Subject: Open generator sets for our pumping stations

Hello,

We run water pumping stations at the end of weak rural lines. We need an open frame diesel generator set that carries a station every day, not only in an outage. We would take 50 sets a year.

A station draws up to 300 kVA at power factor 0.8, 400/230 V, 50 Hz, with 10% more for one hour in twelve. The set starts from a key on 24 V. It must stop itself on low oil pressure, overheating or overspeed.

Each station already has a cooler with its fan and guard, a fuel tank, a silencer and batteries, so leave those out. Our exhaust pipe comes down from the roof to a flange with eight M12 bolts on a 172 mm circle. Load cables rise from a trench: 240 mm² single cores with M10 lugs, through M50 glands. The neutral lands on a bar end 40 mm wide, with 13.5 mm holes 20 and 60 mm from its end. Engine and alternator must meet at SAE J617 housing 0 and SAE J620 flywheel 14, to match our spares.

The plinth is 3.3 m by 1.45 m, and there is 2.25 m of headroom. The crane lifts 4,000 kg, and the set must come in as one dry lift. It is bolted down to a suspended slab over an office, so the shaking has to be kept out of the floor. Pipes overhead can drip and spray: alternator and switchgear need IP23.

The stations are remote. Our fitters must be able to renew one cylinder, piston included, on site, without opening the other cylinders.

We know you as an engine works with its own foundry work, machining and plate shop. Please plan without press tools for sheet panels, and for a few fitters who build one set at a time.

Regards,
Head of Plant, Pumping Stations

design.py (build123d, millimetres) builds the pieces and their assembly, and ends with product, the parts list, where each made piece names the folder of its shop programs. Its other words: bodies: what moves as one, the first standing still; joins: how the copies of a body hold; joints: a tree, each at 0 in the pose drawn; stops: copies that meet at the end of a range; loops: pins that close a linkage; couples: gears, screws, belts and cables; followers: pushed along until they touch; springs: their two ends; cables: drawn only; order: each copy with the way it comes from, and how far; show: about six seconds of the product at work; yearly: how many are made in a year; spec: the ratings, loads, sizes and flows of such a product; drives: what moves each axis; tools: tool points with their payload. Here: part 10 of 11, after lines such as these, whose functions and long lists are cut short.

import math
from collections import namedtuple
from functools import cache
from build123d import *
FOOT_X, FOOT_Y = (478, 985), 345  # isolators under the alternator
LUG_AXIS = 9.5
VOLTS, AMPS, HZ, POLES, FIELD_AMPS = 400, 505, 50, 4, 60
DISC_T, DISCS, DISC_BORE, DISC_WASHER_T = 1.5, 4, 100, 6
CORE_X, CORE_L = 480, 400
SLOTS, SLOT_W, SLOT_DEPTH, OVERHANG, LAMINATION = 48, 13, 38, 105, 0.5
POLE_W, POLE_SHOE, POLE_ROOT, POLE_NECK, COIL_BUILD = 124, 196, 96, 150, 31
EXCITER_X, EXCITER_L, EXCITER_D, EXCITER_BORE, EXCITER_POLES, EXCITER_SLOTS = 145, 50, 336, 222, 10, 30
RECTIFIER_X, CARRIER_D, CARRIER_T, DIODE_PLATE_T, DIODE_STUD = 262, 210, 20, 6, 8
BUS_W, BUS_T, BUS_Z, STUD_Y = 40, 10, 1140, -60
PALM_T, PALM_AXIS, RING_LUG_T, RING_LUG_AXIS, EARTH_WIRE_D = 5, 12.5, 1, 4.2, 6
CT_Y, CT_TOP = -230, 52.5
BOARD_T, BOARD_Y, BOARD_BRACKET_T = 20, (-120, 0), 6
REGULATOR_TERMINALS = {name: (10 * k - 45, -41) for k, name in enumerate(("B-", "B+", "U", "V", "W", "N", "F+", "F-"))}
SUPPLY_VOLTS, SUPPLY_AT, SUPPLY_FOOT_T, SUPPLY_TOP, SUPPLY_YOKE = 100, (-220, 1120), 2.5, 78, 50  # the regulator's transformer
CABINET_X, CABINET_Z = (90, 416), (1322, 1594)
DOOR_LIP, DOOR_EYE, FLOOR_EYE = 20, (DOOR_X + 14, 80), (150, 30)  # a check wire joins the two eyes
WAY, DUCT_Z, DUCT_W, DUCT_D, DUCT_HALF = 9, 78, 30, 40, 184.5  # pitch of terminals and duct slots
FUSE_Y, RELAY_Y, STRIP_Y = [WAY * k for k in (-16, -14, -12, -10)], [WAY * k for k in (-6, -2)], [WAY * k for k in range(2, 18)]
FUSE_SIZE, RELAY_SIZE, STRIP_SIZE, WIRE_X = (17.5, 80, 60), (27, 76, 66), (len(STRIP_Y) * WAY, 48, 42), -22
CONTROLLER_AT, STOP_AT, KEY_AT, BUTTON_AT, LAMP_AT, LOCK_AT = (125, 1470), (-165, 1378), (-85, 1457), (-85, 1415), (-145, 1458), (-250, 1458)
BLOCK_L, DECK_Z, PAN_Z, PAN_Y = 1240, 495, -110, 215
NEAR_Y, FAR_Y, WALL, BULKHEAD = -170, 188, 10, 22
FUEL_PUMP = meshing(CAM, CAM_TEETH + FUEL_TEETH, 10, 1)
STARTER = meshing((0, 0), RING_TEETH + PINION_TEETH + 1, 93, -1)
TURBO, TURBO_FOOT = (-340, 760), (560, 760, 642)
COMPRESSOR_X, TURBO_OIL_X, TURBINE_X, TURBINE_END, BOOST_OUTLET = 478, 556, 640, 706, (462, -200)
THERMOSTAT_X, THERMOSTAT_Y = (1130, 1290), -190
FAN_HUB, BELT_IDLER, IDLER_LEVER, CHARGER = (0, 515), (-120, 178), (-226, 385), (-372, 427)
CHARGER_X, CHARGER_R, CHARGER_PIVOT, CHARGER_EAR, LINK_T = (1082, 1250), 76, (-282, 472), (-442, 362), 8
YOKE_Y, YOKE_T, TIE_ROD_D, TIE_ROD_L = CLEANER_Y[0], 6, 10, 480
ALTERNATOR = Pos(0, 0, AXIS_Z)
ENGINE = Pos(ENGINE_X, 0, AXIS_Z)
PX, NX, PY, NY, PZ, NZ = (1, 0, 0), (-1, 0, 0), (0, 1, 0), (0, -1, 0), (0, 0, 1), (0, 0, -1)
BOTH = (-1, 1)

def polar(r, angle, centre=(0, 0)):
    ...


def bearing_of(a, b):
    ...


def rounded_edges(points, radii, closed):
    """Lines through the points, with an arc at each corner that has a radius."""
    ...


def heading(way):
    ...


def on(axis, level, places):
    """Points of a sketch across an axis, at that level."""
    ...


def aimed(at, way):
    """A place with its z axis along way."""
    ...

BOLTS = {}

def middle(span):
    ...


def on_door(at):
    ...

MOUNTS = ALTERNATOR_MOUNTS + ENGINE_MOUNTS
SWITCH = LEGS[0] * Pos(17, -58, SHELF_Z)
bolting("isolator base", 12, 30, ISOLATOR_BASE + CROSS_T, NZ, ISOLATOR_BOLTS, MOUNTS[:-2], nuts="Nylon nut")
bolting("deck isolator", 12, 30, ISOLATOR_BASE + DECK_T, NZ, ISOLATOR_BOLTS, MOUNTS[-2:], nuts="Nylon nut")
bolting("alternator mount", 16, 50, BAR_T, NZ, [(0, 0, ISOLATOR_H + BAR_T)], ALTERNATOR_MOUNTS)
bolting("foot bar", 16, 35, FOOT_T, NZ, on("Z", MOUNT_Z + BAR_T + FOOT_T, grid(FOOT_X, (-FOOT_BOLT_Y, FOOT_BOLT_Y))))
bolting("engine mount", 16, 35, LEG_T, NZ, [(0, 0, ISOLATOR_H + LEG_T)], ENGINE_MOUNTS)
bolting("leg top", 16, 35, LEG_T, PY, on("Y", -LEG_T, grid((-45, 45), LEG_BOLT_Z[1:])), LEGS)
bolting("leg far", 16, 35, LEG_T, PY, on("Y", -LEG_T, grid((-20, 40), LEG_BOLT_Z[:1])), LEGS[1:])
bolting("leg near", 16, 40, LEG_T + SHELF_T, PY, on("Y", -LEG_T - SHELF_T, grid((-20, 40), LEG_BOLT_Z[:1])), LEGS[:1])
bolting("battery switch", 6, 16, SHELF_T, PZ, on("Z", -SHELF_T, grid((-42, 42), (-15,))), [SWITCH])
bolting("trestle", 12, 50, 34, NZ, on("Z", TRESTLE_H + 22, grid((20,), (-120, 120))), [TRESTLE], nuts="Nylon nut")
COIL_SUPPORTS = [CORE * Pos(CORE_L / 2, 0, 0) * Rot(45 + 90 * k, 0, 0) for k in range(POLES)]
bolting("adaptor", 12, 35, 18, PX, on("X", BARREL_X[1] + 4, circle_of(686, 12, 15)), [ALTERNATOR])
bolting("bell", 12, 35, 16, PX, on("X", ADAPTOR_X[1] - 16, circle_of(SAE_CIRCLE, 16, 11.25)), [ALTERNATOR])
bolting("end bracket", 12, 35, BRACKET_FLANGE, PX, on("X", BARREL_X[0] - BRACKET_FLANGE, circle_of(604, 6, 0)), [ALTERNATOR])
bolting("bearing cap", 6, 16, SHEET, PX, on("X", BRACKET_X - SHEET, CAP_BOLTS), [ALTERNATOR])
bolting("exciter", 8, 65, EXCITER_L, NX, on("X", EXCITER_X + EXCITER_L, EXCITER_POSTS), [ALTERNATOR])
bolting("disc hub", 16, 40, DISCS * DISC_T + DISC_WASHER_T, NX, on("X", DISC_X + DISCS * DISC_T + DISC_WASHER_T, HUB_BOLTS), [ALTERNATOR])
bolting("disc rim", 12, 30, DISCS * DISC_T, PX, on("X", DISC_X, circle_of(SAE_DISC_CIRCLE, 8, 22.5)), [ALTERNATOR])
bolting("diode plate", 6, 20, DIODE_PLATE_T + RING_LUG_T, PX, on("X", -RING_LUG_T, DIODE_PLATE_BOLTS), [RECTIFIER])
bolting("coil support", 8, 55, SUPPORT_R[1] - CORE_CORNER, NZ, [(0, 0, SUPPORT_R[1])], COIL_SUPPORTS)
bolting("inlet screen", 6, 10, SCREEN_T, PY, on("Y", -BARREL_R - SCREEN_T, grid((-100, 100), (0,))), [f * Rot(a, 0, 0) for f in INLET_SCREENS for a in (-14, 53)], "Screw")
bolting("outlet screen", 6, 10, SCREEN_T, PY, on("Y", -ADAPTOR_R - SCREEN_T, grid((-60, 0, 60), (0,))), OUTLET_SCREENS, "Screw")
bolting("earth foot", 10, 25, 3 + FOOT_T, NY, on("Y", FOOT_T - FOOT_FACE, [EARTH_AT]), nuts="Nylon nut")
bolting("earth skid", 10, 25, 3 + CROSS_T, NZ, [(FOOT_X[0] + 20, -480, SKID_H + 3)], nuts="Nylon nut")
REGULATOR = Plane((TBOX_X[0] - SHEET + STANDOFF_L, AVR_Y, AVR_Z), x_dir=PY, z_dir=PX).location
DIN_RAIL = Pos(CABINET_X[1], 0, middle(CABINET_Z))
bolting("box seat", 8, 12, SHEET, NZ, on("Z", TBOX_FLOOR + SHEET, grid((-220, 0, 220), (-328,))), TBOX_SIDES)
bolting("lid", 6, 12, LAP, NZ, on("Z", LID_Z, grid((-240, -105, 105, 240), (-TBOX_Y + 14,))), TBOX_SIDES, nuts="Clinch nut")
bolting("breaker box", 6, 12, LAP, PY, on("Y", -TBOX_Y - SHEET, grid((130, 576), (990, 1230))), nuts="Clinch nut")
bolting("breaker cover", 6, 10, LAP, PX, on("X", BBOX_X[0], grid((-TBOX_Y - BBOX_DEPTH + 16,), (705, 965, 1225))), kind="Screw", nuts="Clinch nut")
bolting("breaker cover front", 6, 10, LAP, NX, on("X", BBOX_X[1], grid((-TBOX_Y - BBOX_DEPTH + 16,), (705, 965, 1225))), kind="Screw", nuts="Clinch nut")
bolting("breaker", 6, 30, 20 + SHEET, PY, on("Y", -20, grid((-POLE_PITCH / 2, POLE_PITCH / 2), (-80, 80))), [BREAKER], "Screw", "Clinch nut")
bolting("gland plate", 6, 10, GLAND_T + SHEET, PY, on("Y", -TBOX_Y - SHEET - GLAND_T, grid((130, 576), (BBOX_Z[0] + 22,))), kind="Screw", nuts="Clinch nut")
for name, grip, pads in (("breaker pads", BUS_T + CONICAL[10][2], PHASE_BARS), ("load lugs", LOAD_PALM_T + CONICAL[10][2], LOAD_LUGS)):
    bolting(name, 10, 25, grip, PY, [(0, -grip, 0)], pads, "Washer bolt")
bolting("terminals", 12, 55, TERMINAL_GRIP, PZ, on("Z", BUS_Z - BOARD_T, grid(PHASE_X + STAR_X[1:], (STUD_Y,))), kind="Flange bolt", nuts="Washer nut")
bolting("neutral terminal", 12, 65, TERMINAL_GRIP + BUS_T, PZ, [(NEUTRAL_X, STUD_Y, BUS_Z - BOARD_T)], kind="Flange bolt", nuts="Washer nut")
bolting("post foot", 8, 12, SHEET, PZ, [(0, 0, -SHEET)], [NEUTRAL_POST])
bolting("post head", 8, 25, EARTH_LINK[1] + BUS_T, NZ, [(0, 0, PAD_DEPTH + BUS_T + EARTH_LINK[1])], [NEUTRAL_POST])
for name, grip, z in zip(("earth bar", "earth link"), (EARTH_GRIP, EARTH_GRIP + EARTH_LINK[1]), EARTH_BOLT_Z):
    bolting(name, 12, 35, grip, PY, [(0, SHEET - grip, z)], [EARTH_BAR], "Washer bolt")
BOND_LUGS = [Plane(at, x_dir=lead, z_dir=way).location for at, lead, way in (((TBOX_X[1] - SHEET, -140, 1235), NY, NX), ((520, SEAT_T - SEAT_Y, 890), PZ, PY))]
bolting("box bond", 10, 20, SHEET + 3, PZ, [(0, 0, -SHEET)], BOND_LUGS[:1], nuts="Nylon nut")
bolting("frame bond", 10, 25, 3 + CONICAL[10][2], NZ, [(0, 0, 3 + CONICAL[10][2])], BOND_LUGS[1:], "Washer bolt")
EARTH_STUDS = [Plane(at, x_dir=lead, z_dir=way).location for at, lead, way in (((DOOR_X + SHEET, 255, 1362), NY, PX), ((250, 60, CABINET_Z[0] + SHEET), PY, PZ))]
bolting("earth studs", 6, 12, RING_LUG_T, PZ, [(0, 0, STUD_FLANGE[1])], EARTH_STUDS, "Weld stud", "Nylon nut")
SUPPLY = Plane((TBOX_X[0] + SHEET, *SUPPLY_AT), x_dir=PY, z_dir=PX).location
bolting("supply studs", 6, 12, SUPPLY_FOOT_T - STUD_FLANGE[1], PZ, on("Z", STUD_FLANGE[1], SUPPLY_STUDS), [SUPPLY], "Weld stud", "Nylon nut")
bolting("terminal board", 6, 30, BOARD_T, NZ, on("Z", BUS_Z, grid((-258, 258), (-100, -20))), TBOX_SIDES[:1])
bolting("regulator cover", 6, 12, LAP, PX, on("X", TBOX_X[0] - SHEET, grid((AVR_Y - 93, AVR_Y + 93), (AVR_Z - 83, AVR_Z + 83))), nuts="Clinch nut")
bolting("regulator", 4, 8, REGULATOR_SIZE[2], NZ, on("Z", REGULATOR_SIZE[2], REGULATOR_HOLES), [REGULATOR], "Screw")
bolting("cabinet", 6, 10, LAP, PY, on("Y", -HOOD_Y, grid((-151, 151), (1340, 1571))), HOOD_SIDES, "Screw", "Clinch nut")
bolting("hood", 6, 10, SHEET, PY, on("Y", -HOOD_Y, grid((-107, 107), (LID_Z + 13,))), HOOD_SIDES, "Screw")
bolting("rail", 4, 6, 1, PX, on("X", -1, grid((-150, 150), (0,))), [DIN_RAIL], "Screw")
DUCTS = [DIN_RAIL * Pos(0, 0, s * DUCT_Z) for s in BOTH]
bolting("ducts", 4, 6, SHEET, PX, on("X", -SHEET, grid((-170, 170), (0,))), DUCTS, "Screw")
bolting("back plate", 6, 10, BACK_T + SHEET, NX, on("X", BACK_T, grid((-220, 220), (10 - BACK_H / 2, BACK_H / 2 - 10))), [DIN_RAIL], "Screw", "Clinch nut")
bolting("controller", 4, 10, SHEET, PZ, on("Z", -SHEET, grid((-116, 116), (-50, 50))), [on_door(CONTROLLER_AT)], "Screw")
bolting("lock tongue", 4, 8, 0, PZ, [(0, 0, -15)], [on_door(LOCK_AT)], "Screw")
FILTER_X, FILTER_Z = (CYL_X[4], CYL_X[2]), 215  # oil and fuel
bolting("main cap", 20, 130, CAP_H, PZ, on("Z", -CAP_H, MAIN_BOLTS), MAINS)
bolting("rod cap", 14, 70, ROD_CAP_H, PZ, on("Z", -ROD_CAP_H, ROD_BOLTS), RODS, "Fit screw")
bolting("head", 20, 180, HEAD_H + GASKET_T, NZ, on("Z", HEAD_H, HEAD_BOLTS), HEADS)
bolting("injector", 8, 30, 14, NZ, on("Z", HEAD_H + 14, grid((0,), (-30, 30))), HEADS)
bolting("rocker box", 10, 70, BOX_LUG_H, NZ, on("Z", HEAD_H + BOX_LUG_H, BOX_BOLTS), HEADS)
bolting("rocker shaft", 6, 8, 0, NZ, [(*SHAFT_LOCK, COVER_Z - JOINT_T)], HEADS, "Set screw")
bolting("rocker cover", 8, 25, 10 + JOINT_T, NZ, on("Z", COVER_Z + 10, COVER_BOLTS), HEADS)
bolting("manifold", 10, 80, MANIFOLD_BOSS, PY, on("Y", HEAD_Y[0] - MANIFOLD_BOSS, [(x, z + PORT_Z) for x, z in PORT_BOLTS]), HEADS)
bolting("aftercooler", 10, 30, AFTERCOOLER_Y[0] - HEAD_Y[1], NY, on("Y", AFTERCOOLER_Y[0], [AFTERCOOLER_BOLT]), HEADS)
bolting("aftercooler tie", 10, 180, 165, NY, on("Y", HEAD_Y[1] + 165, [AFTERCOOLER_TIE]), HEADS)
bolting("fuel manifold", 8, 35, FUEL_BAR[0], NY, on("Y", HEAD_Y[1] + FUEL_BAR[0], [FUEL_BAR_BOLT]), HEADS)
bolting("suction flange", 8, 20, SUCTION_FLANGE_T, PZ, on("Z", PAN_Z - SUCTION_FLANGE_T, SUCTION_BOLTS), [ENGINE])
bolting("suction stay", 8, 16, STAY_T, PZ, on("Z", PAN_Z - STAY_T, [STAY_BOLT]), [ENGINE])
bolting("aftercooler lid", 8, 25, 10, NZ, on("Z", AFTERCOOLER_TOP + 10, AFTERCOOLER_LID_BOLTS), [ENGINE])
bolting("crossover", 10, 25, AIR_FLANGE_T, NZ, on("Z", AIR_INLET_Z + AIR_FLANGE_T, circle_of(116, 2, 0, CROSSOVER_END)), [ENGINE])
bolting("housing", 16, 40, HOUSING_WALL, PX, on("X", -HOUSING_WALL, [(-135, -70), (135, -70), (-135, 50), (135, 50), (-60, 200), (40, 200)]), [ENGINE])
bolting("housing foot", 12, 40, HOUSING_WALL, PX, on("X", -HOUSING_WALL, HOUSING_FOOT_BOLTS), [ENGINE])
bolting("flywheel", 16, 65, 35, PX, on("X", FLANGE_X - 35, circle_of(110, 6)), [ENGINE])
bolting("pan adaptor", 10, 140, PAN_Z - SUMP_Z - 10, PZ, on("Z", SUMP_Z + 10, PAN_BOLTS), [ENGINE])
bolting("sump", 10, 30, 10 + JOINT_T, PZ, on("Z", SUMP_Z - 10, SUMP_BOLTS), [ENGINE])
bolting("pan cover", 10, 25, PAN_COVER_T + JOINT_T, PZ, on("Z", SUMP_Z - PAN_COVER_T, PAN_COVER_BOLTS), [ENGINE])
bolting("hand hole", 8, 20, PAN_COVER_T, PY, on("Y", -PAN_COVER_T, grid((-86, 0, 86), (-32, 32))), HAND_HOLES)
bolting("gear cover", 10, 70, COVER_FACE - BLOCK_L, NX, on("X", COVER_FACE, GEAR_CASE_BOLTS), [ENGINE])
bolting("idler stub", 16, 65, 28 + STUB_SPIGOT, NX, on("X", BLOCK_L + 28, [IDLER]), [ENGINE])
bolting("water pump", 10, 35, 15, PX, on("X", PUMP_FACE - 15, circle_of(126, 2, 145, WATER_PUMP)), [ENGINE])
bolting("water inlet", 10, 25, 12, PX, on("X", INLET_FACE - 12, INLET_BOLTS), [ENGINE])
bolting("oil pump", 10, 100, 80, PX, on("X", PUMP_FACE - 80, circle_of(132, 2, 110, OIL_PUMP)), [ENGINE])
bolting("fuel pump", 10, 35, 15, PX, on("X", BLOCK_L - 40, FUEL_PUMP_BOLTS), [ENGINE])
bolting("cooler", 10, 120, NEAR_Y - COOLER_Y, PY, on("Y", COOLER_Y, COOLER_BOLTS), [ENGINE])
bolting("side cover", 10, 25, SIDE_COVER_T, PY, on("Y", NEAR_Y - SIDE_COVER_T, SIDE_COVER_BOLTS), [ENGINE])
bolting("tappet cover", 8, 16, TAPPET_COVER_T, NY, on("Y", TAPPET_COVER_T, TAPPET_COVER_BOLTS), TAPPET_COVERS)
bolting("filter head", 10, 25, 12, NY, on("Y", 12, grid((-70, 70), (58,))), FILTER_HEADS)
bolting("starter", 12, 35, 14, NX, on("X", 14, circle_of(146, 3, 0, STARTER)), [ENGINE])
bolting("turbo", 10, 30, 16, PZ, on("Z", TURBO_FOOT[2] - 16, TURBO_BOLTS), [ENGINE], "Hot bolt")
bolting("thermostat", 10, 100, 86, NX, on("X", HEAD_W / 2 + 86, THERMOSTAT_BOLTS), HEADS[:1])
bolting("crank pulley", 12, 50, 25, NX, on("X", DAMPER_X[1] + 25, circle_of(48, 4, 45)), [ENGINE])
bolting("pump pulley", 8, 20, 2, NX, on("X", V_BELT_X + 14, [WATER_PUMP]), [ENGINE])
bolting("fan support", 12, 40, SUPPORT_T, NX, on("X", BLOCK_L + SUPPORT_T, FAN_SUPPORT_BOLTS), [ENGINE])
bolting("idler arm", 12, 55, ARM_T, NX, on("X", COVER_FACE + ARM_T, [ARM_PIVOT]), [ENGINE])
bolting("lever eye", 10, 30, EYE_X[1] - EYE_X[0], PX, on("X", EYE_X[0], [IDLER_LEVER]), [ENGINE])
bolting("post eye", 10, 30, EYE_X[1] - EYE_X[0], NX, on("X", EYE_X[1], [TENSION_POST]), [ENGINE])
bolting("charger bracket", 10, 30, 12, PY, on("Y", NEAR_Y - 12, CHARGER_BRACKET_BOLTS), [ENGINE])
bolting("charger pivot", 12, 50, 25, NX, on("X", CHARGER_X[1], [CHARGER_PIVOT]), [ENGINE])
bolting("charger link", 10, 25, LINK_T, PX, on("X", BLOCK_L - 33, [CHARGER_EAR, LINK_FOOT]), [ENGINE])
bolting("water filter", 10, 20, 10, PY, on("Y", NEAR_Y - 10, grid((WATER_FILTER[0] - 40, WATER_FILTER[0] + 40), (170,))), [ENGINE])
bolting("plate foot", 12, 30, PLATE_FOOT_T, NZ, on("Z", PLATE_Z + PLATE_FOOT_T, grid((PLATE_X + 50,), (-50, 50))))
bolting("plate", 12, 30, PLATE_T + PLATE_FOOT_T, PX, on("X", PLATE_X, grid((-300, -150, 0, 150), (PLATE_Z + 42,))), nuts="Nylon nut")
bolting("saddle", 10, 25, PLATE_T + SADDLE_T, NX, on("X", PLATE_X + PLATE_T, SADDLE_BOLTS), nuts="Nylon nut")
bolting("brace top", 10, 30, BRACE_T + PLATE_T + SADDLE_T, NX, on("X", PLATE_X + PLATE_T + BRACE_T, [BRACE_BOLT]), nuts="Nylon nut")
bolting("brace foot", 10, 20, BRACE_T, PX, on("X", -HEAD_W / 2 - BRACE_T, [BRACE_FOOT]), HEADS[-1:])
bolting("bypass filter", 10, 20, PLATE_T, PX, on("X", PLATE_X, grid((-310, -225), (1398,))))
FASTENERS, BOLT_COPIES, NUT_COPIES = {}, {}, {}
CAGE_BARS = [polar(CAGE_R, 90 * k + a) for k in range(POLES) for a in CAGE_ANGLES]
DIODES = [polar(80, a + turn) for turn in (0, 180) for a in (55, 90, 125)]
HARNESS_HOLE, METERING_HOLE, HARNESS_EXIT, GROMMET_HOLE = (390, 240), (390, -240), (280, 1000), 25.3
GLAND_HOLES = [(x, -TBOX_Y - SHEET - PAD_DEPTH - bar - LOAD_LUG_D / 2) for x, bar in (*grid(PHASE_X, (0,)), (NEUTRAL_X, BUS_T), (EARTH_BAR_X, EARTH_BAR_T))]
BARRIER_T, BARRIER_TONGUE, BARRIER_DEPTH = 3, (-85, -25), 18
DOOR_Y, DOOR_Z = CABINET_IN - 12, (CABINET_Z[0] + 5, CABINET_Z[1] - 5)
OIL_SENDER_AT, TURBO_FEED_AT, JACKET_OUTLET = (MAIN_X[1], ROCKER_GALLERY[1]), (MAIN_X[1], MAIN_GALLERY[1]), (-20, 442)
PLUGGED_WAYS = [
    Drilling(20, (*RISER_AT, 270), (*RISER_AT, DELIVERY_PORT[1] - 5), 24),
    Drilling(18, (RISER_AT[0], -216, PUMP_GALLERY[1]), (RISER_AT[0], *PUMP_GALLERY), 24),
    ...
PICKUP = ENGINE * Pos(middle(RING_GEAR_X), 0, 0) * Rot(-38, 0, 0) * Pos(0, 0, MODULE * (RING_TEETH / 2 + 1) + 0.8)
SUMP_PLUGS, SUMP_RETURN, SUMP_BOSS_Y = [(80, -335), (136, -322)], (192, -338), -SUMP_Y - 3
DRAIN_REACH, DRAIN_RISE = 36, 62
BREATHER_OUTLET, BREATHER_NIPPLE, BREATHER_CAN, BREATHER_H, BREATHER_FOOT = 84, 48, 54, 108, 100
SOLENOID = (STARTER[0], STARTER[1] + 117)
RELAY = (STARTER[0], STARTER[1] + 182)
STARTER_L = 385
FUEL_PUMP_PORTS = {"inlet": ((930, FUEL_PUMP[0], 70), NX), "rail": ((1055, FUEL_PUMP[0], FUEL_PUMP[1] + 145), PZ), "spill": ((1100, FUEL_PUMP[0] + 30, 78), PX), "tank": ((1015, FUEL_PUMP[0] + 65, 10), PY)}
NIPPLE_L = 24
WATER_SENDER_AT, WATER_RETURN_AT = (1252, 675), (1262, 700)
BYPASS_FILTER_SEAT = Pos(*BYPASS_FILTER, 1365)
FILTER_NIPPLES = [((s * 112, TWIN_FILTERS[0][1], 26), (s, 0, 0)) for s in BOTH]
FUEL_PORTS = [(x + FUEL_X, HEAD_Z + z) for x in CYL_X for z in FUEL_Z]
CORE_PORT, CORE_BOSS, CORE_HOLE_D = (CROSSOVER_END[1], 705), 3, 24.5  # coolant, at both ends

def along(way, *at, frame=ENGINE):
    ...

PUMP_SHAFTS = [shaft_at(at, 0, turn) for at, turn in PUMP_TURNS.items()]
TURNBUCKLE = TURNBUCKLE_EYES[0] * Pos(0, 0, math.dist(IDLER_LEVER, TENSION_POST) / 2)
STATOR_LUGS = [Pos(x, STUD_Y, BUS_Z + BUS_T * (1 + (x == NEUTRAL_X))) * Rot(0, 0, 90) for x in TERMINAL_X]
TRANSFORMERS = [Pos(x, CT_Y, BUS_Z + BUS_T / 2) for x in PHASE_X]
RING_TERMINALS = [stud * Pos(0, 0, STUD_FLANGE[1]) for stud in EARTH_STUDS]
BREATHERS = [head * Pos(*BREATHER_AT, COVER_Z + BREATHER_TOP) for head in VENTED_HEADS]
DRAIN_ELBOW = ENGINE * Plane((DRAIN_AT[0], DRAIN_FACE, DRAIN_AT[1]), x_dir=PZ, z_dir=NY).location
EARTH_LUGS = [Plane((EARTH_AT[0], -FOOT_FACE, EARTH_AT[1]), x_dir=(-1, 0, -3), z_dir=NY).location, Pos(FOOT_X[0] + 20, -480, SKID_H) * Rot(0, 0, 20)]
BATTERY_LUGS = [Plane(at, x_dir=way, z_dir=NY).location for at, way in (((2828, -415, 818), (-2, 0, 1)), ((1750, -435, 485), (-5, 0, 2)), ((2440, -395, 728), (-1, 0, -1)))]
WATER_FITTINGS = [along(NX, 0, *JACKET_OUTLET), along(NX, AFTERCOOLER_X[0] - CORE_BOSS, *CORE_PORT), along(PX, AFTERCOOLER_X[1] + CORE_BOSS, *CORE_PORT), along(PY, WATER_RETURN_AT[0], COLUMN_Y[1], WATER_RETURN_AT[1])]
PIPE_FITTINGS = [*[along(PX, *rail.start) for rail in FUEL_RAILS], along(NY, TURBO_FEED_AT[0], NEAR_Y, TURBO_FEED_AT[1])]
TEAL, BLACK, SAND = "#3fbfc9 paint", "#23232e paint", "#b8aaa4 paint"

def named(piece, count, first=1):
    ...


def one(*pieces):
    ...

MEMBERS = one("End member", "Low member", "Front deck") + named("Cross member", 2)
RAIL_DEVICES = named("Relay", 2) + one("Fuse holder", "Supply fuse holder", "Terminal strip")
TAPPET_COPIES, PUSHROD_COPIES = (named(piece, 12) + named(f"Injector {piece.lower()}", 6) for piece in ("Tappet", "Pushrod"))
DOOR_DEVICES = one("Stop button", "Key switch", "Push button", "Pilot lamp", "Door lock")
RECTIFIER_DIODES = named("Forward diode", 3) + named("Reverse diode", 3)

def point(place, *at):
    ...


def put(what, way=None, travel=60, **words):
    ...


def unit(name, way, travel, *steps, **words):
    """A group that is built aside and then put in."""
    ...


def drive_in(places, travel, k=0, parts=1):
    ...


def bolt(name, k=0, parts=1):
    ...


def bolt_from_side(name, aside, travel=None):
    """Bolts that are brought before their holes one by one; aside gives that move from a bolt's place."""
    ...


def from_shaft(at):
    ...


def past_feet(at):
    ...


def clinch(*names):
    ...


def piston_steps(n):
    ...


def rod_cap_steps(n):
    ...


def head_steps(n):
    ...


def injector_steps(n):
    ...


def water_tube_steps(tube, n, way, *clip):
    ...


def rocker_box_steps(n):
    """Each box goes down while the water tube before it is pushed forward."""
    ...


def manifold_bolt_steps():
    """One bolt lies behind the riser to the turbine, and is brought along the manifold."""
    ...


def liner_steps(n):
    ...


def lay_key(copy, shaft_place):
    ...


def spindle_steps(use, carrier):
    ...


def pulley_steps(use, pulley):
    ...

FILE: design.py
def weld_stud(n):
    return put(f"Weld stud M6x12-{n}", Plane(EARTH_STUDS[n - 1]).z_dir, 20)


def earth_steps(n):
    return [put(f"{piece}-{n}", Plane(EARTH_STUDS[n - 1]).z_dir, 20) for piece in ("Earth terminal", "Nylon nut M6")]


def leg_steps(n, way):
    return unit(f"leg {n}", way, 60, put(f"Leg plate-{n}"), put(f"Leg foot-{n}", NZ), put(named("Leg gusset", 2, 2 * n - 1), way))


def each_cylinder(steps):
    return [step for n in range(1, 7) for step in steps(n)]


# Belts are laid on slack, hoses bent onto their pipes and clips closed round them: "wound"
ENGINE_STEPS = [
    put("Cylinder block-1"), *[put(f"Gallery plug M{d}-{n}", -heading(way), 15) for d in (10, 16, 24) for n, way in enumerate([way for way in PLUGGED_WAYS if way.thread == d], 1)],
    put(named("Dowel", 2) + ["Water fitting-1"], NX), put(named("Dowel", 2, 3), PX), put("Data plate-1", NY),
    put(named("Cam bush", 7), PX, BLOCK_L), put("Cam plug-1", NX), *each_cylinder(liner_steps), *each_cylinder(piston_steps),
    *[put(jets, path=[[0, 0, -14], [aside, 0, 0], [0, 0, -300]]) for jets, aside in (("Cooling jet-1", 12), (named("Cooling jet", 5, 2), 23))],
    put(named("Main shell", 6) + ["Thrust shell-1"], NZ, 200),
    *unit("crankshaft", NZ, 300, put("Crankshaft-1"), put("Gear key-1", PZ), put("Crank gear-1", PX, 110)),
    put(named("Main shell", 6, 7) + ["Thrust shell-2"], NZ, 150), put(named("Main cap", 7), NZ, 150), *bolt("main cap"), *each_cylinder(rod_cap_steps), *bolt("rod cap"),
    *unit("camshaft", PX, BLOCK_L + 120, put("Camshaft-1"), put("Gear key-2", PZ), put("Cam gear-1", PX)),
    put(TAPPET_COPIES, PZ, 300), put(named("Head gasket", 6), PZ), *each_cylinder(head_steps),
    *unit("fuel manifold", PY, 60, put("Fuel manifold-1"), put(named("Pipe fitting", 2), PX), put(named("Fuel O ring", len(FUEL_PORTS)), NY)), *bolt("fuel manifold"), *bolt("head"),
    *each_cylinder(injector_steps), *bolt("injector"),
    put(named("Valve bridge", 12), PZ), put(PUSHROD_COPIES, PZ, 450), *each_cylinder(rocker_box_steps), *bolt("rocker box"),
    put(named("Cover gasket", 6), PZ), put(named("Rocker cover", 4) + named("Breather cover", 2), PZ), *bolt("rocker cover"), put(one("Breather", "Through breather"), PZ),
    *water_tube_steps("Outlet tube-1", 6, PX),
    put("Idler washer-1", PX), *unit("idler gear", PX, 60, put("Idler gear-1"), put("Idler bush-1", PX)), put("Idler stub-1", PX), *bolt("idler stub"),
    put(one("Oil pump", "Oil pump shaft"), NX, 120), *bolt("oil pump"), put(one("Water pump", "Water pump shaft"), NX, 160), *bolt("water pump"), put("Pipe fitting-3", path=[[0, -12, 0], [-30, 0, 0], [0, 0, 340]]),
    *[lay_key(f"Pump gear key-{n}", place) for n, place in enumerate(PUMP_SHAFTS[:2], 1)], put(named("Pump gear", 2), PX, 90),
    put("Thermostat housing-1", PX, 30), *bolt("thermostat"), put(named("Thermostat", 2), PZ, 110), put(named("Thermostat circlip", 2), PZ, 70), put("Water fitting-2", PY, 20), put("Temperature sender-1", NY),
    *unit("oil pickup", NZ, 60, put("Suction tube-1"), put("Suction flange-1", PZ), put("Suction stay-1", PY), put("Oil strainer-1", NZ), put("Suction O ring-1", PZ)), *bolt("suction flange"), *bolt("suction stay"),
    put("Pan gasket-1", NZ, 260), *unit("pan adaptor", NZ, 260, put("Pan adaptor-1"), put(one("Filler cap", "Dipstick"), PZ, 100)), *bolt("pan adaptor"),
    put("Sump gasket-1", NZ, 120), put(one("Sump", "Pan cover"), NZ, 120), *bolt("sump"), *bolt("pan cover"),
    put(named("Hand hole cover", 2) + named("Sump plug", 2) + one("Return fitting", "Drain fitting", "Side cover"), NY, 30), *bolt("hand hole"), *bolt("side cover"),
    put("Gear cover gasket-1", PX, 120), put("Gear cover-1", PX, 120), *bolt("gear cover"),
    *unit("fuel pump", NX, 80, put(one("Fuel pump", "Fuel pump shaft")), lay_key("Pump gear key-3", PUMP_SHAFTS[2]), put("Fuel pump gear-1", PX)), *bolt("fuel pump"),
    put(one("Front seal", "Pump seal"), PX, 80), lay_key("Seat key-3", ENGINE), lay_key("Pulley key-1", PUMP_SHAFTS[0]),
    *unit("damper", PX, 60, put("Damper hub-1"), put("Damper rubber-1", PX), put("Damper ring-1", PX)), put("Crank pulley-1", PX), *bolt("crank pulley"), put("Pump pulley-1", PX), put("Pulley washer-1", PX), *bolt("pump pulley"),
    *spindle_steps("Fan", "Fan support"),
    *unit("turnbuckle", PX, 60, put("Right hand eye-1"), put("Lock nut-1", Plane(TURNBUCKLE).z_dir), put("Turnbuckle-1", Plane(TURNBUCKLE).z_dir), put("Left hand eye-1", Plane(TURNBUCKLE).z_dir)), *bolt("post eye"),
    *spindle_steps("Idler", "Idler arm"), *bolt("lever eye"), *pulley_steps("Fan", "Fan pulley"), *pulley_steps("Idler", "Belt idler"), put("Fan belt-1", in_place="wound"),
    put("Housing gasket-1", NX), put("Flywheel housing-1", NX, 80), *bolt("housing"), *bolt("housing foot"), put("Rear seal-1", NX, 220),
    *unit("flywheel", NX, 160, put("Flywheel-1"), put("Ring gear-1", PX)), *bolt("flywheel"), put("Speed pickup-1", Plane(PICKUP).z_dir),
    put("Water inlet-1", NX, 30), *bolt_from_side("water inlet", lambda at: (0, 0, 105), 30), put("Inlet cap-1", NY), put("Water filter head-1", NY, 200), *bolt_from_side("water filter", lambda at: (0, 0, 32)), put("Water filter-1", NZ, 20),
    put(one("Starter", "Starter pinion"), PX, 62), *bolt_from_side("starter", lambda at: (0, 0, -90) if at.Y > STARTER[0] else (0, -60, 0)),
    put(one("Cooler gasket", "Cooler core"), NY), *unit("transfer tube", NX, 30, put("Transfer tube-1"), put("Transfer O ring-1", NX, 20), put("Transfer O ring-2", PX, 20)), put("Cooler housing-1", path=[[-13, 0, 0], [0, -200, 0]]), *bolt("cooler"),
    *leg_steps(1, NY), *leg_steps(2, PY), *bolt("leg top"), *bolt("leg far"),
    *unit("switch shelf", NY, 60, put("Switch shelf-1"), put("Shelf gusset-1", NX), put(one("Battery switch", "Battery switch handle"), PZ), *bolt("battery switch")), *bolt("leg near"),
    *unit("exhaust manifold", NY, 60, put("Centre manifold-1"), put("End manifold-1", NX), put("End manifold-2", PX)), *manifold_bolt_steps(),
    *unit("bypass", NY, 60, put("Bypass tube-1"), put("Bypass elbow-1", PZ)), put("Bypass hose-1", in_place="threaded"), put(named("Bypass clamp", 2), in_place="opened"),
    put("Charger bracket-1", NY, 20), *bolt("charger bracket"), put(one("Charger", "Charger cover", "Charger rotor"), NY, 150), *bolt("charger pivot"), put("Charger link-1", NX, 20), *bolt("charger link"), put("Charger belt-1", in_place="wound"),
    put(named("Tappet cover", 3) + one("Twin filter head", "Fuel filter head", "Pressure sender"), PY), *bolt("tappet cover"), *bolt("filter head"), put(named("Oil filter", 2, 2) + named("Fuel filter", 2), NZ, 25),
    put("Intake gasket-1", PY),
    *unit("aftercooler", PY, 60, put("Aftercooler-1"), put("Aftercooler core-1", PZ, 160), put("Core fitting-1", NX), put("Core fitting-2", PX), *unit("aftercooler lid", PZ, 60, put("Aftercooler lid-1"), put("Aftercooler gasket-1", NZ)), *bolt("aftercooler lid")),
    *bolt("aftercooler"), *bolt("aftercooler tie"),
    put(one("Turbine housing", "Turbo core", "Compressor housing", "Turbo rotor"), PZ), *bolt("turbo"), put("Exhaust elbow-1", PX), put("Exhaust clamp-1", in_place="opened"),
    put("Boost hose-1", PZ), put(named("Boost clamp", 2), PZ), *unit("crossover", PZ, 60, put("Crossover-1"), put(named("Crossover elbow", 2), NZ, 100), put("Crossover riser-1", NZ), put("Crossover flange-1", NZ)), *bolt("crossover"),
    *unit("trestle", NZ, 60, put("Trestle top-1"), put(named("Trestle side", 2), NZ), put(named("Trestle web", 2), NZ, 120), put(named("Trestle foot", 2), NZ)), *bolt("trestle"),
]
ROTOR_STEPS = [
    put("Rotor shaft-1"), put("Core key-1", PZ),
    *unit("pole wheel", NX, 860, put("Rotor core-1"), put("Cage plate-1", NX), put("Cage plate-2", PX), put(named("Cage bar", len(CAGE_BARS)), PX, CORE_L + 20), put(named("Field coil", POLES), in_place="wound"),
          *[put(f"Coil support-{n}", Plane(place).z_dir) for n, place in enumerate(COIL_SUPPORTS, 1)], *bolt("coil support")),
    *unit("rectifier", NX, 260, put("Rectifier carrier-1"), put(named("Diode plate", 2), NX), put(named("Varistor", 2), NX), *bolt("diode plate"), put(RECTIFIER_DIODES, NX)),
    put(named("Seat key", 2), PZ), *unit("exciter rotor", NX, 190, put("Exciter rotor-1"), put("Exciter winding-1", in_place="wound")),
    put(one("Rotor bearing inner", "Rotor bearing outer"), NX), put("Rotor circlip-1", NX, 20), put("Alternator fan-1", PX, 230), put("Hub key-1", PZ), put("Coupling hub-1", PX, 120),
    *[put(copy, PX) for copy in named("Coupling disc", DISCS) + ["Disc washer-1"]], *bolt("disc hub"),
]
ALTERNATOR_STEPS = [
    put("Barrel-1"), put("Rear ring-1", NX),
    *[step for n in (1, 2) for step in unit(f"foot {n}", NZ, 60, put(f"Alternator foot-{n}"), put(named("Foot gusset", 2, 2 * n - 1), PZ, 160), *drive_in(BOLT_COPIES["earth foot"] if n == 1 else {}, 30))],
    *unit("near box seat", PZ, 60, put("Near box seat-1"), put("Earth block-1", NY)), put(one("Far box seat", "Lifting lug", "Rating plate"), PZ), put("Cable lug-7", PY, 20), *bolt("frame bond"),
    *unit("stator", PX, 730, put("Stator core-1"), put(named("Core rib", 6), PX, CORE_L + 10), put("Stator winding-1", in_place="wound")), put("Drive end ring-1", PX),
    put("Adaptor-1", PX), *bolt_from_side("adaptor", past_feet), *unit("rotor", PX, 1260, *ROTOR_STEPS),
    *unit("end bracket", NX, 180, put("End bracket-1"), put("Bearing O ring-1", PX, 40), *unit("exciter field", PX, 60, put("Exciter stator-1"), put("Exciter field winding-1", in_place="wound")), *bolt("exciter")), *bolt("end bracket"),
    put("Bearing cap-1", NX), *bolt("bearing cap"), put("Inlet screen-1", NY), put("Inlet screen-2", PY), *bolt("inlet screen"),
    put(named("Foot bar", 2), NZ), *bolt_from_side("foot bar", lambda at: (math.copysign(53, at.X - middle(FOOT_X)), 0, 0)),
]
TERMINAL_BOX_STEPS = [
    put("Terminal box rear-1"), put(BOLT_COPIES["supply studs"], PX, 20), put(one("Terminal box near side", "Terminal box far side"), PX), *clinch("lid", "breaker box", "regulator cover"),
    *unit("front wall", PX, 60, put("Terminal box front-1"), put("Cable lug-6", NX, 20), *bolt("box bond")), put(named("Board bracket", 2), PZ, 230),
]
CABINET_STEPS = [
    put("Cabinet-1"), *clinch("cabinet", "back plate"), put("Cabinet floor-1", NZ), weld_stud(2), *earth_steps(2), put("Door stop-1", PZ, 220),
    *unit("door leaf", NX, 60, put("Control door-1"), weld_stud(1), *earth_steps(1)), *[put([f"Hinge pin-{n}", f"Hinge leaf-{n}"], NX) for n in (1, 2)], put("Cabinet top-1", PZ), put(named("Grommet", 2, 3), PZ, 10),
    put("Controller-1", NX), *bolt("controller"), put(one("Stop button", "Stop button head"), NX), put(DOOR_DEVICES[1:4], NX), put(one("Door lock", "Lock barrel"), NX), put(named("Panel nut", 5), PX),
    put("Lock tongue-1", path=[[40, 0, 0], [0, 40, 0]]), *bolt("lock tongue"),
    *unit("back plate", PX, 100, put("Back plate-1"), put(["DIN rail-1", *named("Wiring duct", 2)], NX), *bolt("rail"), *bolt("ducts"), put(RAIL_DEVICES, NX, 30)), *bolt("back plate"),
]
OVER_STUDS = [[0, 0, 38], [0, -440, 0]]
ORDER = [
    put("Side rail-1"), put(MEMBERS, PY), put("Side rail-2", PY), put(named("Lifting plate", 2), NX, 760), put(named("Lifting plate", 2, 3), PX, 300), put(["Rail cap-1", "Rail cap-4"], NX), put(["Rail cap-2", "Rail cap-3"], PX),
    put(named("Isolator", len(MOUNTS)), PZ), *bolt("isolator base"), *bolt("deck isolator"),
    *unit("engine", PZ, 200, *ENGINE_STEPS), *bolt_from_side("engine mount", lambda at: (0, at.Y / 2, 0)),
    *unit("alternator", NX, 60, *ALTERNATOR_STEPS), *bolt_from_side("bell", lambda at: from_shaft(at) * 45), *bolt_from_side("disc rim", lambda at: from_shaft(at) * 165, 75), *bolt("alternator mount"),
    *[step for n, way in ((1, NY), (2, PY)) for step in unit(f"fan cover {n}", way, 400, put(f"Outlet screen-{n}"), put(named("Screen cheek", 2, 4 * n - 3), NX), put(named("Screen cheek", 2, 4 * n - 1), PX))], *bolt("outlet screen"),
    *[step for n, way in ((1, NY), (2, PZ)) for step in unit(f"earth lug {n}", way, 30, put(f"Cable lug-{n}"), put(f"Earth sleeve-{n}", Plane(EARTH_LUGS[n - 1]).x_dir))], *drive_in(NUT_COPIES["earth foot"], 16), *bolt("earth skid"),
    *unit("terminal box", PZ, 220, *TERMINAL_BOX_STEPS), *bolt_from_side("box seat", lambda at: (0, -at.Y / 8, 0)), put("Supply transformer-1", PX, 20), *drive_in(NUT_COPIES["supply studs"], SUPPLY_TOP + 10),
    *unit("breaker box", NY, 60, put("Breaker box-1"), *clinch("breaker cover", "breaker cover front", "breaker", "gland plate"), put("Breaker box top-1", PZ),
          put("Neutral post-1", NY), *bolt("post foot"), put("Gland plate-1", NZ), *bolt("gland plate"), put(named("Blanking plug", len(GLAND_HOLES)), NZ)), *bolt("breaker box"),
    *unit("terminal board", PZ, 200, put("Terminal board-1"), *drive_in(BOLT_COPIES["terminals"] | BOLT_COPIES["neutral terminal"], 70), put("Star bar-1", PZ)), *bolt("terminal board"),
    put(["Circuit breaker-1", "Breaker toggle-1", *named("Breaker pad", 6)], NY, 130), *bolt("breaker"),
    *[step for n in (1, 2, 3) for step in unit(f"phase {n}", None, 0, put(f"Phase bar-{n}"), put(f"Current transformer-{n}", PY, 220), path=OVER_STUDS)],
    put("Neutral bar-1", path=OVER_STUDS), put("Earth bar-1", NY, 130), *bolt("earth bar"), put("Earth link-1", NY, 130), *bolt("earth link"), *bolt("post head"),
    *bolt("breaker pads"), put(named("Load lug", 3), NY, 90), *bolt("load lugs"),
    put(named("Stator lug", 6), PZ), *drive_in(NUT_COPIES["terminals"] | NUT_COPIES["neutral terminal"], 22),
    *[put(named("Phase barrier", 2, n), path=[[0, 0, way * (BARRIER_DEPTH + 2)], [0, -130, 0]]) for n, way in ((1, 1), (3, -1))], put("Breaker cover-1", NY), *bolt("breaker cover"), *bolt("breaker cover front"),
    *unit("regulator", NX, 60, put("Regulator cover-1"), put(named("Standoff", 4), NX), put("Regulator board-1", PX), *bolt("regulator")), *bolt("regulator cover"),
    *unit("lid", PZ, 60, put("Terminal box lid-1"), put(named("Hood angle", 2), PZ), put(named("Grommet", 2), PZ)), *bolt("lid"), put("Grommet-5", PX),
    *unit("control box", PZ, 60, *CABINET_STEPS, put("Hood-1", PZ, 340), *bolt("cabinet")), *bolt("hood"),
    put("Plate foot-1", PZ), *bolt("plate foot"), put("Cleaner plate-1", NX), *bolt("plate"), put("Bypass filter head-1", PX, 20), *bolt("bypass filter"), put("Oil filter-1", NZ, 20),
    *unit("air cleaner", NX, 60, put("Cleaner drum-1"), put("Cleaner end-1", NY, 70), put("Lid clamp-2", NY), put("Cleaner outlet-1", NY), put("Cleaner neck-1", PZ), put("Cleaner saddle-1", PX), put("Cleaner yoke-1", NY),
          put("Tie rod-1", PY), put("Air filter element-1", PY, TIE_ROD_L + 20), put("Cleaner lid-1", PY, 115), put("Wing nut-1", PY), put("Lid clamp-1", PY), put("Rain cap-1", PZ), put("Rain cap clamp-1", in_place="opened")), *bolt("saddle"),
    put("Cleaner brace-1", PY), *bolt("brace foot"), *bolt("brace top"),
    put("Elbow clamp-1", NY), put("Intake elbow-1", NY), put("Pipe clamp-1", PX),
    *unit("intake pipe", PX, 45, put("Intake pipe-1"), put("Intake leg-1", PX), put("Indicator boss-1", NY), put("Restriction indicator-1", NY)),
    put("Turbo hose-1", in_place="threaded"), put(["Pipe clamp-2", "Snout clamp-1"], in_place="opened"),
    *[step for n, sleeve in enumerate(named("Red sleeve", 2) + one("Blue sleeve")) for step in unit(f"battery lug {n + 1}", NY, 60, put(f"Cable lug-{n + 3}"), put(sleeve, Plane(BATTERY_LUGS[n]).x_dir))],
]


# ================================================================ product: cables and hoses
def line(d, finish, *points, body="frame", on_the_door=0):
    """A cable or hose through points of a body, the last of which may swing with the door; each has the direction of its neighbours."""
    points = [Vector(p) for p in points]
    ways = [(points[min(k + 1, len(points) - 1)] - points[max(k - 1, 0)]).normalized() for k in range(len(points))]
    bodies = [body] * (len(points) - on_the_door) + ["door"] * on_the_door
    return {"d": d, "finish": finish, "through": [[carrier, [round(v, 1) for v in p], [round(v, 3) for v in way]] for carrier, p, way in zip(bodies, points, ways)]}


def wire(d, finish, *corners, body="frame"):
    """A dressed wire: straight runs, and bends of a little over three diameters."""
    edges = rounded_edges([Vector(c) for c in corners], [0, *[3.2 * d] * (len(corners) - 2), 0], False)
    stations = [(edge @ 0, edge % 0) for edge in edges] + [(edges[-1] @ 1, edges[-1] % 1)]
    return {"d": d, "finish": finish, "through": [[body, [round(v, 1) for v in p], [round(v, 3) for v in way]] for p, way in stations]}


def engine(*at):
    return point(ENGINE, *at)

def piped(d, start, end, *corners):
    """A steel pipe from one fitting or nipple to another, round corners on the engine."""
    return wire(d, TEAL, point(start, 0, 0, NIPPLE_L), *[engine(*corner) for corner in corners], point(end, 0, 0, NIPPLE_L))


def pump_port(name):
    return ENGINE * aimed(*FUEL_PUMP_PORTS[name])


def earth(*points, **words):
    return line(EARTH_WIRE_D, WIRE_COLOURS["earth"], *points, **words)


def from_lug(lug):
    return [point(lug, x, 0, LUG_AXIS) for x in (25, 60, 95)]


def from_ring(n):
    return [point(RING_TERMINALS[n - 1], x, 0, RING_LUG_AXIS) for x in (16, 36)]


def rotor(x, r, angle):
    return point(ALTERNATOR, x, *polar(r, angle))


def stud_tip(k):
    """The end of the bolt of terminal U, V, W or N."""
    return Vector(point(STATOR_LUGS[k], 0, 0, BOLTS["terminals"].length - BOARD_T - BUS_T))


def stator_lead(k):
    """From the end winding, up through the barrel's window and round the board's edge into its lug."""
    x, angle, lug = CORE_X - OVERHANG + 25, 116 - 6 * k, STATOR_LUGS[k]
    below = point(lug, 200, 0, -137)
    return line(17, RUBBER, rotor(x, 243, angle), rotor(x, 320, angle - 16), (middle((x, below[0])), *below[1:]), point(lug, 232, 0, -70), *[point(lug, back, 0, PALM_AXIS) for back in (185, 80, 35)])


def supply_terminal(k):
    """Of the regulator's transformer: 0 to 2 take 400 V, and 4 to 7 give 100 V with the star point."""
    return Vector(point(SUPPLY, 10 * k - 35, SUPPLY_YOKE, SUPPLY_TOP))


def supply_lead(k, name):
    tip, terminal, level = stud_tip(k), supply_terminal(k), 1215 + 8 * k
    x = terminal.X + 25
    return wire(3, WIRE_COLOURS[name], tip, (tip.X, tip.Y, level), (x, tip.Y, level), (x, terminal.Y, level), (x, terminal.Y, terminal.Z), terminal)


def from_regulator(name):
    """Out of the mouth of a screw terminal, over the board's edge and back to the terminal's height."""
    x, y = REGULATOR_TERMINALS[name]
    return [Vector(point(REGULATOR, x, y - out, z)) for out, z in ((4, 3.5), (20, 3.5), (20, 30), (0, 60))]


def regulator_lead(k, name):
    start, lead = supply_terminal(4 + k), from_regulator(name)[::-1]
    x = start.X + 50 - 8 * k
    return wire(3, WIRE_COLOURS[name], start, (x, start.Y, start.Z), (x, lead[0].Y, start.Z), (x, lead[0].Y, lead[0].Z), *lead)


def field_lead(name, angle):
    """From the regulator, down through the barrel's window, to the first or the last exciter coil."""
    lead, end = from_regulator(name), rotor(EXCITER_X + EXCITER_L + 16, 130, angle)
    return wire(3, WIRE_COLOURS[name], *lead, (235, lead[-1].Y, lead[-1].Z), (235, end[1], 1010), (235, *end[1:]), end)


def flashing_lead(name, level):
    """From the regulator, over the stator leads, into the engine harness."""
    lead, x = from_regulator(name), 163
    return wire(3, WIRE_COLOURS[name], *lead, (x, lead[-1].Y, lead[-1].Z), (x, lead[-1].Y, level), (*HARNESS_HOLE, level))


def to_duct(y, size, side):
    """From a terminal on the rail into the lower (-1) or upper (1) duct."""
    return wire(2.5, WIRE_COLOURS["control"], point(DIN_RAIL, WIRE_X, y, side * (size[1] / 2 - 4.5)), point(DIN_RAIL, WIRE_X, y, side * DUCT_Z))


def door_wire(k, at, side):
    start, end = (point(on_door(CONTROLLER_AT), 80 - 6 * k, -55, -55), point(on_door(at), 5 * side, 0, -47))
    return wire(2.5, WIRE_COLOURS["control"], start, (172 + 3 * k, *start[1:]), (172 + 3 * k, *end[1:]), end, body="door")


RUBBER = "black rubber"
WIRE_COLOURS = {"U": "brown plastic", "V": "black plastic", "W": "grey plastic", "N": "blue plastic", "F+": "red plastic", "F-": "white plastic", "B+": "orange plastic", "B-": "black plastic", "control": "#24408f plastic", "earth": "#9bc53d plastic"}
LOWER_DUCT, UPPER_DUCT = ([point(duct, WIRE_X, y, 0) for y in (-DUCT_HALF, STRIP_Y[0], STRIP_Y[4], DUCT_HALF)] for duct in DUCTS)
RAIL_WAYS = [(y, size) for ys, size in ((FUSE_Y, FUSE_SIZE), ([y + s * WAY for y in RELAY_Y for s in BOTH], RELAY_SIZE), (STRIP_Y, STRIP_SIZE)) for y in ys]
LOWER_LOOM, UPPER_LOOM = ([point(duct, WIRE_X, y, 0) for y, _ in RAIL_WAYS] for duct in DUCTS)  # where the wires from the rail enter the loom in each duct
METERING_SPLICE = (*METERING_HOLE, 1262)
BATTERY_POST = engine(280, SOLENOID[0] + 17, SOLENOID[1] - 12)
CHECK_WIRE = [(FLOOR_EYE, 0), (FLOOR_EYE, 14), ((215, -12), 8), ((274, -2), 6), ((250, 36), 6), ((175, 68), 14)]
COIL_END = CORE_X - COIL_BUILD - 6
FILTER_LINE = (FAR_Y + FILTER_NIPPLES[0][0][1], FILTER_Z + FILTER_NIPPLES[0][0][2])
# Stator, 400 V 505 A: both ends of each phase, 150 mm2, to terminals U, V, W and the star bar; bars, transformers and breaker to the load lugs.
# Regulator, fed and sensed from U, V and W through its 100 V transformer, which has a 1 A fuse in each phase: up to 60 V 3 A to the ten exciter coils, which lie in series.
# Field flashing, 24 V 0.2 A: from the fuel relay's contact (way 9) and the battery's minus (way 7) through the harness to the regulator's B+ and B-.
# Exciter armature, 47 V 49 A: each phase to a forward and a reverse diode; the two diode plates give 60 A to the four field coils in series.
# Metering: U, V, W and N through three 1 A fuses, and the 5 A secondaries of the transformers through strip ways 1 to 5, to the controller.
# Battery, 24 V, 900 A cranking (outside the set): both plus lugs to the solenoid's battery terminal; minus lug through the battery switch to the starter's frame.
# Charger, 28 V 35 A: through the engine harness and a 50 A fusible link to that terminal.
# Controller, 24 V 5 A: from that terminal through the harness, strip ways 6 and 7, the 5 A fuse and the key switch; it feeds the lamp and reads the button.
# Start relay and fuel relay, 24 V: coils from the controller through the stop button; contacts through ways 8 and 9 to the starter's relay and the fuel valve.
# Governor actuator, speed pickup, both senders and the charger's lamp terminal: harness and ways 10 to 16 to the controller.
# Earth: door to cabinet and cabinet to terminal box, 10 mm2; terminal box to frame and frame to skid, 70 mm2. The earth bar, 200 mm2, is bolted
# with the breaker box to the frame; it takes the outgoing protective conductor, and the star point by a link of 120 mm2.
# Oil, 3.5 bar: main gallery to the turbocharger, which drains into the crankcase; filter head to the bypass filter, and from there to the sump.
# Coolant, 1 bar: rear of the jacket through the aftercooler to the thermostat housing, with a vent; pump's volute through the coolant filter to its inlet.
# Crankcase gas: front breather to rear breather, and down the draught hose.
# Fuel: tank (outside the set) to the twin filters, pump, supply rail at 12 bar and injectors; return rail through the pump's spill port to the tank.
CABLES = [
    line(13, RUBBER, *from_lug(EARTH_LUGS[0]), (675, -312, 260), (630, -417, 253), *from_lug(EARTH_LUGS[1])[::-1]),
    line(14, RUBBER, *from_lug(BATTERY_LUGS[0]), (2690, -412, 872), (2613, -390, 862), (2503, -385, 780), (2364, -379, 663), (2145, -375, 563), (1962, -368, 544), (1853, -330, 576), (1766, -230, 660), (1760, -205, 761), (1771, -246, 832), BATTERY_POST),
    line(14, RUBBER, *from_lug(BATTERY_LUGS[2]), (2241, -402, 583), (2026, -402, 532), (1869, -402, 531), (1684, -410, 513), (1556, -418, 581), (1490, -418, 611), point(SWITCH, 62, 0, 41)),
    line(14, RUBBER, point(SWITCH, 62, 12, 12), (1520, -400, 578), (1613, -392, 539), (1719, -385, 524), (1823, -375, 607), (1887, -350, 700), engine(STARTER_L + 16, STARTER[0] - 36, STARTER[1])),
    line(14, RUBBER, *from_lug(BATTERY_LUGS[1]), (1605, -441, 552), (1527, -435, 558), (1500, -378, 567), (1557, -262, 612), (1690, -215, 690), (1725, -195, 770), (1745, -215, 835), BATTERY_POST),
    wire(13, RUBBER, LOWER_DUCT[2], (*HARNESS_HOLE, LOWER_DUCT[0][2]), (*HARNESS_HOLE, 1150), (480, *HARNESS_EXIT), (660, *HARNESS_EXIT)),
    line(13, RUBBER, (660, *HARNESS_EXIT), (740, 290, 965), (900, 310, 925), (1080, 335, 950), (1290, 325, 958), (1440, 185, 1005), (1476, 80, 1030), (1476, -70, 1030), (1440, -170, 1022), (1491, -245, 1017), (1600, -262, 995),
         (1795, -295, 921), (1898, -292, 894), (2009, -292, 885), (2089, -292, 906), (2248, -302, 959), (2391, -292, 1028), (2512, -270, 1094), (2600, -270, 1160), (2674, -272, 1254), engine(WATER_SENDER_AT[0], -253, WATER_SENDER_AT[1])),
    line(9, RUBBER, (2391, -292, 1028), (2449, -288, 1007), (2510, -330, 1019), (2540, -400, 1071), engine(CHARGER_X[0], CHARGER[0] - 45, CHARGER[1] + 25)),
    line(9, RUBBER, (1600, -262, 995), (1580, -320, 970), engine(55, RELAY[0] - 44, RELAY[1] + 8)),
    line(9, RUBBER, (1898, -292, 894), (1892, -305, 820), engine(STARTER_L + 10, STARTER[0] - 36, STARTER[1] + 7)),
    line(14, TEAL, point(BYPASS_FILTER_SEAT, 0, -52, 25), (1451, -379, 1364), (1440, -385, 1264), (1459, -384, 1145), (1580, -301, 1048), (1734, -204, 915), (1800, -192, 799), (1889, -201, 671), (1945, -237, 558), (1954, -246, 464), (1945, -245, 388), (1858, -240, 336), (1727, -240, 322), engine(SUMP_RETURN[0], SUMP_BOSS_Y - NIPPLE_L, SUMP_RETURN[1])),
    line(28, TEAL, engine(TURBO_OIL_X, TURBO[0], TURBO[1] - 78), (2030, -337, 1299), (2018, -335, 1200), (2040, -325, 966), (2096, -290, 858), (2134, -231, 774), *[point(DRAIN_ELBOW, DRAIN_RISE + out, 0, DRAIN_REACH) for out in (24, -6)]),
    line(30, SAND, *[point(place, s * BREATHER_NIPPLE, 0, BREATHER_OUTLET) for place, s in zip(BREATHERS, BOTH)]),
    line(30, SAND, *[point(BREATHERS[1], -BREATHER_NIPPLE - out, 0, BREATHER_OUTLET) for out in (0, 40)], (1617, -58, 1540), (1552, -127, 1537), (1531, -200, 1485), (1534, -224, 1391), (1540, -205, 1099), (1560, -198, 780), (1556, -232, 600), (1560, -245, 470)),
    piped(7, PIPE_FITTINGS[2], along(PZ, TURBO_OIL_X, TURBO[0], TURBO[1] + 118 - NIPPLE_L), *on("X", TURBO_FEED_AT[0], [(-217, TURBO_FEED_AT[1]), (-217, 420), (-179, 480), (-179, 610), (-204, 650), (-204, 736)]),
          *on("X", TURBO_OIL_X, [(-204, 736), (-270, 902), (TURBO[0], 902)])),
    wire(6, TEAL, point(WATER_FITTINGS[2], 0, 0, NIPPLE_L + 8), *[engine(*at) for at in on("Z", 826, [(1245, CORE_PORT[0]), (1010, 100), (1010, -190), (1090, -242), (1205, -236)])], engine(1205, THERMOSTAT_Y, 811)),
    *[stator_lead(k) for k in range(len(STATOR_LUGS))],
    *[supply_lead(k, name) for k, name in enumerate("UVW")], *[regulator_lead(k, name) for k, name in enumerate("UVWN")], field_lead("F+", 108), field_lead("F-", 72),
    flashing_lead("B+", 1230), flashing_lead("B-", 1240),
    *[line(4, RUBBER, rotor(EXCITER_X + EXCITER_L + 24, 92, a), rotor(RECTIFIER_X - 14, 80, a), body="crank") for a in (bearing_of((0, 0), at) for at in DIODES)],
    *[line(6, WIRE_COLOURS[name], rotor(RECTIFIER_X + DIODE_PLATE_T, 68, a), rotor(RECTIFIER_X + 32, 68, a), rotor(RECTIFIER_X + 60, 62, a), rotor(CORE_X - 90, 60, (a + end) / 2), rotor(COIL_END - 24, 90, end), rotor(COIL_END, 112, end), body="crank")
      for name, a, end in (("F+", 38, 90), ("F-", 218, 180))],
    *[line(6, RUBBER, *[rotor(COIL_END - out, 125, a + turn) for out, turn in ((0, 10), (18, 28), (18, 62), (0, 80))], body="crank") for a in (180, 270, 0)],
    *[wire(3, WIRE_COLOURS[name], stud_tip(k), (*tuple(stud_tip(k))[:2], 1255), METERING_SPLICE) for k, name in enumerate("UVWN")],
    *[wire(3, WIRE_COLOURS["control"], point(ct, 12 * s, 0, CT_TOP + 4), point(ct, 12 * s, 0, CT_TOP + 35), METERING_SPLICE) for ct in TRANSFORMERS for s in BOTH],
    wire(11, RUBBER, METERING_SPLICE, (*METERING_HOLE, LOWER_DUCT[0][2]), LOWER_DUCT[2]),
    *[to_duct(y, size, side) for y, size in RAIL_WAYS for side in BOTH],
    line(8, RUBBER, *LOWER_LOOM),
    line(8, RUBBER, *UPPER_LOOM, point(DUCTS[1], WIRE_X, DUCT_HALF - 20, 0), UPPER_DUCT[3], (385, 251, 1512), (335, 262, 1395), (255, 262, 1385), (225, 250, 1460), (200, 215, 1517), point(on_door(CONTROLLER_AT), -70, 55, -55), on_the_door=2),
    *[door_wire(2 * k + (s > 0), at, s) for k, at in enumerate((BUTTON_AT, KEY_AT, LAMP_AT, STOP_AT)) for s in BOTH],
    earth(*from_ring(2), (262, 170, 1335), (215, 225, 1345), (170, 165, 1352), (122, 175, 1362), *from_ring(1)[::-1], on_the_door=3),
    earth(*from_ring(2), (266, 128, 1330), (305, 138, 1332), (370, 128, 1334), point(DUCTS[0], WIRE_X, STRIP_Y[12], -DUCT_W), point(DUCTS[0], WIRE_X, STRIP_Y[12], 0)),
    earth(*from_lug(BOND_LUGS[0]), (590, -268, 1248), (520, -255, 1258), METERING_SPLICE),
    line(13, WIRE_COLOURS["earth"], *from_lug(BOND_LUGS[0]), (612, -284, 1185), (560, -286, 1075), *from_lug(BOND_LUGS[1])[::-1]),
    line(4, "red plastic", BATTERY_POST, (1812, -283, 863), (1860, -288, 880), (1898, -292, 894)),  # fusible link
    line(2, "stainless steel", *[(*at, CABINET_Z[0] + z) for at, z in CHECK_WIRE], (*DOOR_EYE, DOOR_Z[0] + 14), (*DOOR_EYE, DOOR_Z[0]), on_the_door=2),  # the door's check wire, swaged at both ends
    line(6, RUBBER, (1440, 185, 1005), (1425, 227, 990), point(PICKUP, 0, 0, 76)),
    line(8, RUBBER, (1440, 185, 1005), (1560, 215, 965), (2000, 215, 960), (2350, 230, 930), engine(975, FUEL_PUMP[0], FUEL_PUMP[1] + 145)),
    line(6, RUBBER, (2350, 230, 930), (2440, 250, 915), (2481, 262, 893), engine(OIL_SENDER_AT[0], FAR_Y + 38, OIL_SENDER_AT[1])),
    line(6, RUBBER, (2350, 230, 930), (2440, 236, 890), (2495, 225, 825), engine(1040, FUEL_PUMP[0] - 16, FUEL_PUMP[1] + 125)),
